**Bellows vacuum suction cup for pick-and-place robots**

**Who and why**
- Packaging integrators lift cartons, sheets and cans whose height and angle vary. A stiff cup misses them.
- It joins our catalogue of vacuum parts and is made in our own shops. Dedicated tooling is acceptable if 20,000 units a year repay it within two years.

**Lifting**
- Hanging load: 2.8 kg at 60 kPa of vacuum, safety factor 2.
- Load on a vertical face: 2 kg at 60 kPa, safety factor 2.
- Holding force: 75 N at 90 kPa, and 30 N at 20 kPa for leaky cartons.
- Takes up at least 15 mm of height difference at 90 kPa, and springs back when vented.
- Seals on faces tilted 15° and on cylinders down to 40 mm radius.

**Fit**
- Screws into a 3/8 NPT port (ASME B1.20.1) with an 8 mm air passage. The cup must not be the narrowest point.
- Cups stand 60 mm apart, centre to centre.
- At most 55 mm from port face to load, cup open and tightened.
- At most 45 g.

**Environment and service**
- 10 to 50 °C, rough board, thousands of picks a shift.
- Carton fibre must stay out of the vacuum line, even while worn parts are being changed.
- Wearing parts are changed by hand, on the robot, without tools.

**Cost**
- Works cost of €9 complete. A worn cup must not oblige the customer to buy a new mount.

## Design

## What the loads ask for

The hanging load is 2.8 × 9.81 × 2 = 55 N at 60 kPa. The worst straight pull is 75 N at 90 kPa. The vertical face asks for 2 × 9.81 × 2 = 39 N in shear.

Weak vacuum and the vertical face set the lip's diameter. 30 N at 20 kPa needs 1,500 mm², a sealed circle of 44 mm. The vertical face needs more: on my estimate a 53 mm lip, sealed at 47 mm, would grip only 36 N before it slips, 3 N short. So I make the lip 55.5 mm across and keep its sealing band smooth outside 49.5 mm. If the grip follows the area, that gives 36 × (49.5/47)² = 40 N. With the seal drawn in to 49.5 mm, weak vacuum gives 1,924 mm² × 0.02 MPa = 38 N, before the lip starts to peel. Pressed flat, the lip's 22.5° cone spreads to about 57.5 mm, which still clears its neighbour at 60 mm.

Tilt sets the stroke as much as height does: 15° across 55.5 mm is a difference of 15 mm from side to side.

## How many folds

A fold adds 12 mm of open height. Shut, it is at least two walls of 2.4 mm, so it gives about 7 mm of stroke. The lip adds about 4 mm as it flattens.

| Layout | Stroke | Port to load | Verdict |
|---|---|---|---|
| Flat cup on a sprung stem | as needed | – | needs a slide, a spring and a ball joint: more parts to buy and to keep free of fibre |
| One fold | 11 mm | 36 mm | too short a stroke |
| **Two folds** | **18 mm** | **48 mm** | **chosen** |
| Three folds | 25 mm | 60 mm | over the 55 mm limit |

The rubber is then guide, return spring and end stop in one. The cup is 39 mm high, with fold crests 46 mm across at 14 and 26 mm above the load.

## Folds that stay round, a lip that gives way

The load stretches the folds while the air outside presses them in, so they tend to go oval and fall flat. They need firm rubber, a 2.4 mm wall between the crests and a bead of 1.5 mm radius round each crest. The lip needs the opposite. On a cylinder of 40 mm radius its sides, 26.25 mm out, must drop 40 − √(40² − 26.25²) = 9.8 mm.

One hardness can't do both. Rubber of 30 Shore A is about a third as stiff as 60 Shore A, and folds made of it would not carry 75 N. So the bellows is 60 Shore A and the lip 30.

A butt joint across the lower waist would have only about 250 mm², right at the hinge. Instead the firm rubber runs on as a skirt 40 mm across and the lip is cast over it. The skirt's sloping face alone gives about 500 mm², so 75 N makes 0.15 MPa on average.

The lip's rim turns down 1 mm at 45°, so that it stays on the load as the cup shuts. Sixteen cleats, 0.3 mm high, keep a way for the air under the flattened lip and add grip in shear. Eight domes on top keep the lip from sticking to the fold above.

## A neck that comes off by hand

A fitting moulded into the rubber would be thrown away with every worn lip, which the cost aim forbids. A clamp band adds a part and needs a tool. So the neck snaps over a barbed spigot:

- The 17 mm stem stretches the 16 mm bore by 6% and seals. A 25° cone above it seals in the neck's mouth.
- The 20 mm barb hooks under the step in the neck. Its ring outside the stem is 87 mm², so 75 N bears on the rubber with about 0.9 MPa.
- The barb's nose is 17.9 mm across and the neck's mouth 19.3 mm, so the nose is about 1 mm inside before the barb has to stretch anything.

## Fibre, with the cup on or off

A cloth disc in the cup catches the fibre. A domed wire mesh in the fitting guards the line while cup and disc are off.

The disc's springy rim is 38.6 mm across in a groove of 37.4 mm, so it stays put and follows the fold. I seat it in the upper fold, away from the load. That fold should rise about 6 mm as the cup shuts, but the disc's middle meets the spigot's nose after 3.4 mm. That leaves about 4.6 mm between the disc's pull tab and the load. Ribs on the disc hold the cloth 1.5 mm off the spigot's nose, so the air can still reach the bore.

A pressed sleeve clamps the mesh and leaves a 10 mm passage. The mesh is domed to 82 mm², against 50 mm² in the robot's port. It needs a weave at least 61% open, or it becomes the narrowest point.

## Materials and processes at 20,000 a year

That is about 80 cups a working day. Polyurethane cast in heated moulds keeps up with this, resists rough board, and lets the second grade cure onto the first. Silicone's heat resistance is of no use at 50 °C. A two-shot injection press would stand idle most of the day.

Mass decides the fitting. It weighs 14 g in aluminium; in brass it would weigh 44 g and take the cup to about 70 g. A die casting would still need its thread and sleeve seat cut, so I turn it from bar.

| Piece | Material | Process | What the process asks |
|---|---|---|---|
| Bellows | polyurethane rubber, 60 Shore A | cast between two side jaws | peels off a one-piece core; the upper waist stretches from 25.3 to 37.4 mm, 48% |
| Lip | polyurethane rubber, 30 Shore A | second pour onto the skirt | no parting line on the sealing face |
| Fitting | aluminium 6061-T6, black anodised | turned, flats milled | thread and sleeve seat in one chucking |
| Mesh sleeve | brass C360, nickel plated | turned | clamping face cut first |
| Filter ring | TPE | injection moulded onto the cloth | gate at the hub, spokes as runners |
| Mesh screen | stainless steel 304 | bought | domed, flat rim |
| Filter cloth | polyester | bought | 36.5 mm disc with a 3 mm hole |

## Putting it together and changing it

There are no cables or hoses on the cup; the air line ends at the robot's port.

1. Drop the mesh into the fitting's mouth and press the sleeve in flush.
2. Wet the spigot, hold the cup by its neck and push the spigot straight in.
3. Flex the filter disc past the waists by its tab and let it open in the upper fold.
4. Seal the thread with tape or paste and tighten with a 22 mm spanner on the collar's flats, never by the rubber.

In service the disc comes out by its tab and the cup peels off. The fitting and mesh stay on the robot.

## Check against the brief

| Target | Verdict |
|---|---|
| 2.8 kg hanging, factor 2 | to be tested; I expect the folds to stay round to 78 N, against 55 N |
| 2 kg on a vertical face, factor 2 | to be tested in shear; 40 N expected against 39 N if the grip follows the area, so next to no margin; if it slips, the lip needs a rubber with more grip |
| 75 N at 90 kPa | to be tested; the folds should start to go oval at 98 N, or at 82 N if the filter disc is left out |
| 30 N at 20 kPa | to be tested; about 36 N expected, still a small margin |
| 15 mm of stroke, springs back | to be tested; 18 to 19 mm expected |
| 15° tilt, 40 mm radius | to be tested |
| 3/8 NPT | met in nominal sizes; gauge the parts |
| 8 mm air passage | bore met at 10 mm; mesh and cloth to be tested, with the cup shut |
| 60 mm spacing | met at 55.5 mm, about 57.5 mm flattened, as long as neighbours tilt the same way; missed if they tilt 15° toward each other, as each lip then reaches 27.75 × cos 15° + 20 × sin 15° = 32 mm, over half the pitch. The buyer must say whether loads do this; if so, the pitch must grow beyond 64 mm, as a smaller lip would slip on the vertical face. To be tested side by side |
| 55 mm from port to load | met: 47.5 mm two turns past hand-tight |
| 45 g | met: 40 g |
| 10 to 50 °C, wear | to be tested, the folds above all at 50 °C |
| Fibre kept out | to be tested with the chosen weaves |
| Change by hand | to be tested; a dry neck may need more than 100 N straight, so wet it or peel it from one side |
| Mount kept when the cup wears | met: nothing bonds the neck to the fitting |
| €9, tooling repaid in two years | not costed; served by the snap-on neck, the cast rubber and the fitting turned from bar. Pieces, labour and moulds must be added up before release |

The lip's width has its price. Flattened, it leaves only 2.5 mm to its neighbour, and on the 40 mm radius its sides must drop 9.8 mm, where a 53 mm lip would need 8.8 mm. So spacing and curved loads are to be tested along with the grip in shear.

Two more weak spots stay open. Tilted and curved loads need a firm push, perhaps 30 to 40 N, before the lip seals, which a weak carton may not like. I have yet to learn from the buyer what push the cartons bear; if it is less, the lip must be made thinner or softer. And a neck pushed on dry tends to roll inward, so wetting it is part of the instructions.

design.py (build123d, millimetres) builds the pieces and their assembly, and ends with product, the parts list, where each made piece names the folder of its shop programs. Its other words: bodies: what moves as one, the first standing still; joins: how the copies of a body hold; joints: a tree, each at 0 in the pose drawn; order: each copy with the way it comes from, and how far; show: about six seconds of the product at work; stands: false if it is held, hung or bolted down; mounted: what a wall, door or bench holds; flexes: a piece that bends as the hinge; in_place: wound, tied or threaded where it sits; carries: the load of its use; yearly: how many are made in a year; spec: the ratings, loads, sizes and flows of such a product; turn: leaves its place by turning; tools: tool points with their payload; tolerances: datums, sizes and fits that matter, by piece.

FILE: design.py
"""Bellows vacuum suction cup, 55.5 mm: a polyurethane bellows with a softer lip, on a 3/8 NPT fitting with mesh screen and filter disc."""

from math import atan, atan2, ceil, cos, degrees, radians, sin, tan

from build123d import *


# Cup, outside. Heights count from the lip's face, slopes from the level.
CUP_H = 39
LIP_D, LIP_EDGE, LIP_SLOPE = 55.5, 2, 22.5  # wide enough to grip a vertical face
FOLD_D, FOLD_SLOPE, BEAD_R, BEAD_BLEND = 46, 35, 1.5, 0.8
LOWER_FOLD_Z, FOLD_PITCH, WAIST_R = 14, 12, 2
TOP_SLOPE, NECK_D, NECK_BLEND = 30, 27, 4
BUMPS, BUMP_CIRCLE, BUMP_D, BUMP_H = 8, 41.6, 3.5, 0.8
BOND_Z = 8  # the firm and the soft grade meet in the lower waist
STROKE = 19
TILT = 20  # each way, until the folds lie shut on one side

# Cup, inside
FOLD_WALL, CREST_R, INNER_WAIST_R = 2.4, 1, 2.4  # the wall between the crests keeps the folds round when a load draws them open under vacuum
HEEL_SLOPE, HEEL_R = 40, 4.9  # the lowest cone thins toward the lip, so that it lies flat when the cup is shut
ROOF_SLOPE, ROOF_R = 32, 1  # the top cone is thin enough to hinge up as the folds stack under it
LIP_LAND, RIM_SLOPE, KNEE_D, KNEE_R = 0.5, 45, 52.5, 1.5  # the rim turns down, so that it stays on the load at any stroke
UNDER_SLOPE = 9  # within the rim, the lip thickens toward its root
CLEATS, CLEAT_CIRCLE, CLEAT_L, CLEAT_W, CLEAT_H, CLEAT_DRAFT = 16, 46.5, 3, 1.6, 0.3, 30  # keep a way for the air under the flattened lip
SKIRT_ROOT_D, SKIRT_D, SKIRT_EDGE, SKIRT_SLOPE, SKIRT_R = 31.4, 40, 0.8, 40, 2.8  # the firm grade runs on through the waist, and the bond ends past the hinge
NECK_BORE, NECK_LEAD, NECK_TAPER = 16, 3.5, 25  # a long conical mouth, its angle from the axis, leads the barb in
RECESS_PLAY, CORNER_R = 0.4, 0.5

# Fitting. Heights count from the collar's underside.
COLLAR_D, COLLAR_H, COLLAR_TOP_D, COLLAR_BEVEL = 27.5, 6, 24.6, 2
SPANNER, SPANNER_PLAY = 22, 0.15
FLATS_TURN = 203  # how the flats stand on the cup
NPT_D, NPT_PITCH, NPT_TAPER, NPT_ANGLE, NPT_DEPTH, NPT_ROOT = 17.145, 1.411, 1 / 16, 60, 1.05, 0.1  # 3/8-18 NPT, ASME B1.20.1
NPT_E0, NPT_L2 = 15.545, 10.36  # the standard's pitch diameter at the small end, and its length of full thread
THREAD_L, END_D = 11.4, 13.2
THREAD_END_ANGLE = 220  # where the groove ends, round from a flat
BORE = 10
SPIGOT_D, SPIGOT_L, NECK_GRIP, STEM_CONE = 17, 8, 5.8, 3  # stretches the neck by 6 %, and seals in its bore and mouth
BARB_D, BARB_RIM, BARB_RAMP, EDGE_R = 20, 0.4, 30, 0.3  # hooks under the step in the neck and carries the load
FUNNEL = 2  # opens the bore toward the filter disc

# Mesh screen and its sleeve
SEAT_D, SEAT_MOUTH, SEAT_LEAD = 11.6, 11.8, 0.3
SLEEVE_L, SLEEVE_PRESS, SLEEVE_LEAD = 4, 0.03, 0.3
MESH_D, MESH_T, MESH_DOME_D, MESH_DOME_H = 11.4, 0.3, 9.4, 2
WEAVE_PITCH, WEAVE_GAP = 1, 0.7  # the fine weave of screen and cloth is drawn as a coarse grid

# Filter disc
RING_SQUEEZE = 1.2  # the bead is sprung into the groove of the upper fold, and follows it as it spreads
RING_BORE, RING_WEB = 33, 1.5  # the web ends outside the circle on which the folds stack
CLOTH_D, CLOTH_HOLE, CLOTH_T = 36.5, 3, 0.3
SPOKES, SPOKE_W, SPOKE_H, HUB_D = 6, 1.4, 0.6, 8  # back the cloth against the flow
STANDOFF_D, STANDOFF_W, STANDOFF_H = 18, 1.2, 1.5  # ribs on the spokes hold the cloth off the spigot
TAB_W, TAB_T, TAB_L, RING_DRAFT = 6, 1.6, 5, 2  # the disc is put in and pulled out by this tab

UPPER_FOLD_Z = LOWER_FOLD_Z + FOLD_PITCH
FOLDS_Z = (LOWER_FOLD_Z, UPPER_FOLD_Z)
BEAD_AT = FOLD_D / 2 - BEAD_R
CREST_AT = BEAD_AT + BEAD_R / tan(radians(FOLD_SLOPE)) - (FOLD_WALL + CREST_R) / sin(radians(FOLD_SLOPE))
RING_D = 2 * (CREST_AT + CREST_R) + RING_SQUEEZE
FLATS = SPANNER - SPANNER_PLAY
KNEE = (KNEE_D / 2, ((LIP_D - KNEE_D) / 2 - LIP_LAND) * tan(radians(RIM_SLOPE)))
SKIRT_Z = KNEE[1] + (KNEE_D - SKIRT_D) / 2 * tan(radians(UNDER_SLOPE))
NECK_STEP_Z = CUP_H - NECK_GRIP
NECK_MOUTH = NECK_BORE + 2 * NECK_LEAD * tan(radians(NECK_TAPER))
STEM_ROOT_D = SPIGOT_D + 2 * STEM_CONE * tan(radians(NECK_TAPER))
NOSE_D = BARB_D - 2 * (SPIGOT_L - NECK_GRIP - BARB_RIM) * tan(radians(BARB_RAMP))
RECESS_D = BARB_D + RECESS_PLAY
FITTING_TOP = COLLAR_H + THREAD_L
THREAD_END = FITTING_TOP - NPT_L2
THREAD_TURNS = ceil(NPT_L2 / NPT_PITCH)
TIP_D = NPT_E0 + NPT_DEPTH
TAPER_FOOT = FITTING_TOP - (NPT_D - TIP_D) / NPT_TAPER
SEAT_DEPTH = SLEEVE_L + MESH_T
END_BEVEL = (TIP_D - END_D) / (2 - NPT_TAPER)


def npt_d(z):
    """Diameter of the thread's crest cone at height z of the fitting."""
    return TIP_D + (FITTING_TOP - z) * NPT_TAPER


def along(point, slope, r):
    """The point at radius r on the line through point."""
    return r, point[1] + tan(radians(slope)) * (r - point[0])


def meet(a, slope_a, b, slope_b):
    """Where the line through a crosses the line through b."""
    gap = along(b, slope_b, a[0])[1] - a[1]
    return along(a, slope_a, a[0] + gap / (tan(radians(slope_a)) - tan(radians(slope_b))))


def nearest(sketch, points):
    """The corners of a sketch at these points."""
    return [sketch.vertices().sort_by_distance(point)[0] for point in points]


def outline(*corners):
    """A face through corners (r, z), or (r, z, radius) where they are rounded."""
    with BuildSketch() as face:
        with BuildLine():
            Polyline(*[corner[:2] for corner in corners], close=True)
        make_face()
        for r, z, *radius in corners:
            if radius:
                fillet(nearest(face, [(r, z)]), *radius)
    return face.sketch


def cup_outside():
    """Half section of the cup's skin: lip, two beaded folds and neck."""
    edge = (LIP_D / 2, LIP_EDGE)
    under = [(BEAD_AT, z - BEAD_R) for z in FOLDS_Z]
    over = [(BEAD_AT, z + BEAD_R) for z in FOLDS_Z]
    with BuildSketch() as skin:
        add(outline(
            (0, 0), (LIP_D / 2, 0), edge,
            (*meet(edge, -LIP_SLOPE, under[0], FOLD_SLOPE), WAIST_R), under[0], over[0],
            (*meet(over[0], -FOLD_SLOPE, under[1], FOLD_SLOPE), WAIST_R), under[1], over[1],
            (*along(over[1], -TOP_SLOPE, NECK_D / 2), NECK_BLEND), (NECK_D / 2, CUP_H), (0, CUP_H)))
        with Locations(*[(BEAD_AT, z) for z in FOLDS_Z]):
            Circle(BEAD_R)
        fillet(nearest(skin, under + over), BEAD_BLEND)
    return skin.sketch


def cup_room():
    """Half section of the room in the cup, from the lip's mouth to the stepped bore of the neck."""
    floors = [(CREST_AT, z - CREST_R / cos(radians(slope))) for z, slope in zip(FOLDS_Z, (HEEL_SLOPE, FOLD_SLOPE))]
    roofs = [(CREST_AT, z + CREST_R / cos(radians(slope))) for z, slope in zip(FOLDS_Z, (FOLD_SLOPE, ROOF_SLOPE))]
    return outline(
        (0, 0), (LIP_D / 2 - LIP_LAND, 0), (*KNEE, KNEE_R),
        (*meet(KNEE, -UNDER_SLOPE, floors[0], HEEL_SLOPE), HEEL_R),
        (*meet(floors[0], HEEL_SLOPE, roofs[0], -FOLD_SLOPE), CREST_R),
        (*meet(roofs[0], -FOLD_SLOPE, floors[1], FOLD_SLOPE), INNER_WAIST_R),
        (*meet(floors[1], FOLD_SLOPE, roofs[1], -ROOF_SLOPE), CREST_R),
        (*along(roofs[1], -ROOF_SLOPE, RECESS_D / 2), ROOF_R),
        (RECESS_D / 2, NECK_STEP_Z, CORNER_R), (NECK_BORE / 2, NECK_STEP_Z, EDGE_R),
        (NECK_BORE / 2, CUP_H - NECK_LEAD), (NECK_MOUTH / 2, CUP_H), (0, CUP_H))


def soft_zone():
    """Half section of all that lies outside the bond, which laps over the skirt of the bellows."""
    tip = (SKIRT_D / 2, SKIRT_Z + SKIRT_EDGE)
    return outline((SKIRT_D / 2, 0), (LIP_D, 0), (LIP_D, BOND_Z), (SKIRT_ROOT_D / 2, BOND_Z), (*along(tip, -SKIRT_SLOPE, SKIRT_ROOT_D / 2), SKIRT_R), tip)


def make_bellows():
    """Neck, two folds and the skirt that carries the lip, in cast polyurethane of 60 Shore A."""
    with BuildPart() as bellows:
        with BuildSketch(Plane.XZ):
            add(cup_outside())
            add(cup_room(), mode=Mode.SUBTRACT)
            add(soft_zone(), mode=Mode.SUBTRACT)
        revolve(axis=Axis.Z)
    return bellows.part


def bump():
    """A dome that stands on z = 0, with its root below."""
    ball = (BUMP_D**2 / 4 + BUMP_H**2) / (2 * BUMP_H)
    with BuildPart() as dome:
        with Locations((0, 0, BUMP_H - ball)):
            Sphere(ball, rotation=(0, 90, 0))
        split(bisect_by=Plane.XY.offset(-BUMP_H / 2))
    return dome.part


def cleat():
    """A low rib that hangs from z = 0, with its root above."""
    spread = 2 * CLEAT_H * tan(radians(CLEAT_DRAFT))
    with BuildPart() as rib:
        with BuildSketch(Plane.XY.offset(CLEAT_H)):
            SlotOverall(CLEAT_L + spread, CLEAT_W + spread)
        extrude(amount=-2 * CLEAT_H, taper=CLEAT_DRAFT)
    return rib.part


def make_lip():
    """The sealing lip, in polyurethane of 30 Shore A, cast onto the skirt of the bellows."""
    bump_r, bump_z = along((LIP_D / 2, LIP_EDGE), -LIP_SLOPE, BUMP_CIRCLE / 2)
    cleat_r, cleat_z = along(KNEE, -UNDER_SLOPE, CLEAT_CIRCLE / 2)
    with BuildPart() as lip:
        with BuildSketch(Plane.XZ):
            add(cup_outside())
            add(cup_room(), mode=Mode.SUBTRACT)
            add(soft_zone(), mode=Mode.INTERSECT)
        revolve(axis=Axis.Z)
        with PolarLocations(bump_r, BUMPS):
            add(Location((0, 0, bump_z), (0, LIP_SLOPE, 0)) * bump())
        with PolarLocations(cleat_r, CLEATS, start_angle=180 / CLEATS):
            add(Location((0, 0, cleat_z), (0, UNDER_SLOPE, 0)) * cleat())
    return lip.part


def thread_turn(z):
    """One turn of the taper thread's groove, rising from height z."""
    crest, over = npt_d(z) / 2, NPT_ROOT / 2
    mouth = NPT_ROOT / 2 + (NPT_DEPTH + over) * tan(radians(NPT_ANGLE / 2))
    with BuildPart() as groove:
        with BuildLine() as helix:
            Helix(NPT_PITCH, NPT_PITCH, crest, center=(0, 0, z), cone_angle=-degrees(atan(NPT_TAPER / 2)))
        with BuildSketch(Plane.XZ):
            add(outline((crest - NPT_DEPTH, z + NPT_ROOT / 2), (crest - NPT_DEPTH, z - NPT_ROOT / 2), (crest + over, z - mouth), (crest + over, z + mouth)))
        sweep(path=helix.line, is_frenet=True)
    return groove.part


def fitting_section():
    """Half section of the fitting before its flats and thread are cut."""
    return outline(
        (BORE / 2 + FUNNEL, -SPIGOT_L), (NOSE_D / 2, -SPIGOT_L, CORNER_R), (BARB_D / 2, -NECK_GRIP - BARB_RIM), (BARB_D / 2, -NECK_GRIP, EDGE_R),
        (SPIGOT_D / 2, -NECK_GRIP, EDGE_R), (SPIGOT_D / 2, -STEM_CONE), (STEM_ROOT_D / 2, 0),
        (COLLAR_D / 2, 0), (COLLAR_D / 2, COLLAR_H - COLLAR_BEVEL), (COLLAR_TOP_D / 2, COLLAR_H),
        (NPT_D / 2, COLLAR_H), (NPT_D / 2, TAPER_FOOT), (END_D / 2 + END_BEVEL, FITTING_TOP - END_BEVEL), (END_D / 2, FITTING_TOP),
        (SEAT_MOUTH / 2, FITTING_TOP), (SEAT_D / 2, FITTING_TOP - SEAT_LEAD),
        (SEAT_D / 2, FITTING_TOP - SEAT_DEPTH), (BORE / 2, FITTING_TOP - SEAT_DEPTH), (BORE / 2, FUNNEL - SPIGOT_L))


def make_fitting():
    """Mount and vacuum port: taper thread, collar with two flats, spigot with a barb."""
    with BuildPart() as fitting:
        with BuildSketch(Plane.XZ):
            add(fitting_section())
        revolve(axis=Axis.Z)
        with BuildSketch():
            with GridLocations(FLATS + COLLAR_D, 0, 2, 1):
                Rectangle(COLLAR_D, COLLAR_D)
        extrude(amount=COLLAR_H, mode=Mode.SUBTRACT)
        for turn in range(THREAD_TURNS):
            add(thread_turn(THREAD_END + turn * NPT_PITCH), rotation=(0, 0, THREAD_END_ANGLE), mode=Mode.SUBTRACT)
    return fitting.part


def make_mesh_sleeve():
    """Pressed into the fitting's mouth; it clamps the rim of the mesh screen."""
    with BuildPart() as sleeve:
        with BuildSketch():
            Circle((SEAT_D + SLEEVE_PRESS) / 2)
            Circle(BORE / 2, mode=Mode.SUBTRACT)
        extrude(amount=SLEEVE_L)
        chamfer(sleeve.faces().sort_by(Axis.Z)[0].outer_wire().edges(), SLEEVE_LEAD)
    return sleeve.part


def weave(d):
    """The outlines of the openings in a woven disc, within diameter d."""
    count = 2 * int(d / 2 / WEAVE_PITCH) + 1
    grid = GridLocations(WEAVE_PITCH, WEAVE_PITCH, count, count).local_locations
    return [Wire.make_rect(WEAVE_GAP, WEAVE_GAP).moved(place) for place in grid if place.position.length < d / 2 - WEAVE_GAP]


def make_mesh_screen():
    """A dome of woven wire with a flat rim; the dome faces the cup."""
    ball = (MESH_DOME_D**2 / 4 + MESH_DOME_H**2) / (2 * MESH_DOME_H)
    with BuildPart() as mesh:
        with BuildSketch(Plane.XZ):
            Rectangle(MESH_D / 2, MESH_T, align=Align.MIN)
            with Locations((0, ball - MESH_DOME_H)):
                Circle(ball)
                Circle(ball - MESH_T, mode=Mode.SUBTRACT)
            with Locations((0, MESH_T)):
                Rectangle(MESH_D / 2, ball, align=(Align.MIN, Align.MAX), mode=Mode.INTERSECT)
        revolve(axis=Axis.Z)
        extrude([Face(opening) for opening in weave(MESH_DOME_D)], amount=ball, both=True, mode=Mode.SUBTRACT)
    return mesh.part


def in_window(point):
    """Whether a point of the cloth lies clear of the hub and the spokes."""
    beside = point.length * sin(radians(abs((degrees(atan2(point.Y, point.X)) + 180 / SPOKES) % (360 / SPOKES) - 180 / SPOKES)))
    return point.length > HUB_D / 2 + WEAVE_GAP and beside > SPOKE_W / 2 + WEAVE_GAP


def make_filter_cloth():
    """A disc of woven polyester, punched for the hub. Its weave is filled where the ring lies on it."""
    openings = [Wire.make_circle(CLOTH_HOLE / 2), *(opening for opening in weave(RING_BORE) if in_window(opening.bounding_box().center()))]
    with BuildPart() as cloth:
        extrude(Face(Wire.make_circle(CLOTH_D / 2), openings).moved(Pos(0, 0, -CLOTH_T / 2)), amount=CLOTH_T, dir=(0, 0, 1), clean=False)
    return cloth.part


def ring_section():
    """Half section of the filter's rim: a bead, and a thin web that holds the cloth."""
    inner, rim = RING_BORE / 2, RING_D / 2 - CREST_R
    with BuildSketch() as section:
        add(outline((inner, -RING_WEB / 2), (rim, -RING_WEB / 2), (rim, RING_WEB / 2), (inner, RING_WEB / 2)))
        with Locations((rim, 0)):
            Circle(CREST_R)
    return section.sketch


def make_filter_ring():
    """The springy frame of the filter disc, moulded onto the cloth: rim, spokes with stand-off ribs above, pull tab below."""
    with BuildPart() as ring:
        with BuildSketch(Plane.XZ):
            add(ring_section())
        revolve(axis=Axis.Z)
        Cylinder(HUB_D / 2, RING_WEB)
        with BuildSketch(Plane.XY.offset(CLOTH_T / 2)):
            with PolarLocations(0, SPOKES):
                Rectangle(RING_D / 2 - CREST_R, SPOKE_W, align=(Align.MIN, Align.CENTER))
        extrude(amount=SPOKE_H)
        with BuildSketch(Plane.XY.offset(CLOTH_T / 2 + SPOKE_H)):
            with PolarLocations((HUB_D + STANDOFF_D) / 4, SPOKES):
                SlotOverall((STANDOFF_D - HUB_D) / 2, STANDOFF_W)
        extrude(amount=STANDOFF_H - SPOKE_H, taper=RING_DRAFT)
        with BuildSketch(Plane.XY.offset(-RING_WEB / 2)):
            SlotOverall(TAB_W, TAB_T)
        extrude(amount=-TAB_L, taper=RING_DRAFT)
        with BuildSketch(Plane.XY.offset(-CLOTH_T / 2)):
            Circle(CLOTH_D / 2)
            Circle(CLOTH_HOLE / 2, mode=Mode.SUBTRACT)
        extrude(amount=CLOTH_T, mode=Mode.SUBTRACT)
    return ring.part


if __name__ == "__main__":
    assembly = Compound(children=[
        Location((0, 0, CUP_H), (0, 0, FLATS_TURN)) * make_fitting(),  # Fitting-1
        Location((0, 0, CUP_H + FITTING_TOP - SEAT_DEPTH)) * make_mesh_screen(),  # Mesh screen-1
        Location((0, 0, CUP_H + FITTING_TOP - SLEEVE_L)) * make_mesh_sleeve(),  # Mesh sleeve-1
        Location((0, 0, 0)) * make_bellows(),  # Bellows-1
        Location((0, 0, 0)) * make_lip(),  # Lip-1
        Location((0, 0, UPPER_FOLD_Z)) * make_filter_ring(),  # Filter ring-1
        Location((0, 0, UPPER_FOLD_Z)) * make_filter_cloth(),  # Filter cloth-1
    ])

# Supply: vacuum of 20 to 90 kPa from the robot's ejector, through the fitting. The cup has no drives, cables or sensors.
product = {
    "name": "Bellows vacuum suction cup 55.5 mm",
    "yearly": 20000,
    "pieces": {
        "Fitting": {"folder": "fitting", "material": "aluminium 6061-T6", "finish": "black anodised",
                    "threads": [{"male": True, "d": NPT_D, "pitch": NPT_PITCH, "from": [0, 0, THREAD_END], "to": [0, 0, FITTING_TOP]}]},  # it tapers 1 in 16 to this diameter
        "Mesh screen": {"bought": f"domed woven wire mesh screen {MESH_D} mm, stainless steel", "material": "stainless steel 304", "finish": "stainless steel", "grams": 0.1},
        "Mesh sleeve": {"folder": "mesh_sleeve", "material": "brass C360", "finish": "nickel"},
        "Bellows": {"folder": "bellows", "material": "rubber", "finish": "#0c8424 plastic"},  # two-part polyurethane rubber, translucent, cast and cured to 60 Shore A
        "Lip": {"folder": "lip", "material": "rubber", "finish": "#fafa2c plastic"},  # two-part polyurethane rubber, cast and cured to 30 Shore A
        "Filter ring": {"folder": "filter_ring", "material": "TPE", "finish": "white plastic"},
        "Filter cloth": {"bought": f"woven polyester filter cloth disc {CLOTH_D} mm", "material": "fabric", "finish": "white fabric", "grams": 0.1},
    },
    "bodies": {"fitting": ["Fitting-1", "Mesh screen-1", "Mesh sleeve-1", "Bellows-1", "Filter ring-1", "Filter cloth-1"], "lip": ["Lip-1"]},
    "joins": [["Mesh sleeve-1", "Fitting-1", "press"], ["Bellows-1", "Fitting-1", "snap"], ["Lip-1", "Bellows-1", "overmould"],
              ["Filter ring-1", "Filter cloth-1", "overmould"], ["Filter ring-1", "Bellows-1", "snap"]],
    # The folds are guide, return spring and end stop. They tilt any way, but less as they close, and a fifth of the stroke is the lip's flattening
    "joints": [{"name": "bellows", "type": "turn-slide", "on": "fitting", "moves": "lip", "at": [0, 0, LOWER_FOLD_Z + FOLD_PITCH / 2], "axis": [0, 0, 1], "about": [0, 1, 0],
                "range": {"slide": [0, STROKE], "turn": [-TILT, TILT]}, "flexes": "Bellows-1"}],
    "order": [
        {"group": "cup", "steps": [{"put": ["Bellows-1"]}, {"put": ["Lip-1"], "in_place": "poured"}]},  # cast onto the skirt, with the bellows on a plug
        {"group": "filter disc", "steps": [{"put": ["Filter cloth-1"]}, {"put": ["Filter ring-1"], "in_place": "poured"}]},  # injected round the cloth
        {"put": ["Fitting-1"]},
        {"put": ["Mesh screen-1"], "from": [0, 0, 1], "travel": 10},
        {"put": ["Mesh sleeve-1"], "from": [0, 0, 1], "travel": 10},
        {"put": ["@cup"], "from": [0, 0, -1], "travel": 15},  # wetted, and pushed straight over the barb
        {"put": ["@filter disc"], "from": [0, 0, -1], "travel": 35},  # held by its tab and flexed past the waists, it springs open in the upper fold
    ],
    "show": [{"move": {"bellows.turn": 0.75 * TILT}, "seconds": 0.9}, {"move": {"bellows.turn": -0.75 * TILT}, "seconds": 1.3},
             {"move": {"bellows.turn": 0, "bellows.slide": STROKE / 3}, "seconds": 0.8}, {"move": {"bellows.slide": STROKE}, "seconds": 1.1},
             {"move": {"bellows.slide": STROKE}, "seconds": 0.7}, {"move": {"bellows.slide": 0}, "seconds": 1.2}],
    "tools": [{"on": "Lip-1", "at": [0, 0, 0], "payload_kg": 2.8}],
    "carries": [{"on": ["Lip-1"], "newtons": 75}],  # the holding force at 90 kPa
    # The sleeve's press fit, and the flats for the spanner, are held closer than the rest.
    "tolerances": {
        "Fitting": {"general": "ISO 2768-mK", "datums": [[0, COLLAR_D / 2 - 1, 0], [0, SEAT_D / 2, FITTING_TOP - SLEEVE_L / 2]],
                    "features": [{"at": [0, SEAT_D / 2, FITTING_TOP - SLEEVE_L / 2], "size": "JS7", "ra": 0.8},
                                 *[{"at": [side * FLATS / 2, 0, COLLAR_H / 2], "place": 0.05} for side in (-1, 1)]]},
        "Mesh sleeve": {"general": "ISO 2768-mK", "datums": [[0, BORE / 2 + SLEEVE_LEAD / 3, 0], [0, (SEAT_D + SLEEVE_PRESS) / 2, SLEEVE_L / 2]],
                        "features": [{"at": [0, (SEAT_D + SLEEVE_PRESS) / 2, SLEEVE_L / 2], "size": "js6", "ra": 0.8}]},
    },
    "stands": False,
    "mounted": ["Fitting-1"],
    "spec": {
        "size": [LIP_D, LIP_D, CUP_H + FITTING_TOP],
        "grams": 40,
        "celsius": [10, 50],
        "mates": [["Fitting-1", "3/8 NPT"]],
        "flows": [{"of": "air", "bar": -0.9, "in": [0, 0, LIP_EDGE], "out": [0, 0, CUP_H + FITTING_TOP - 1]}],
    },
}
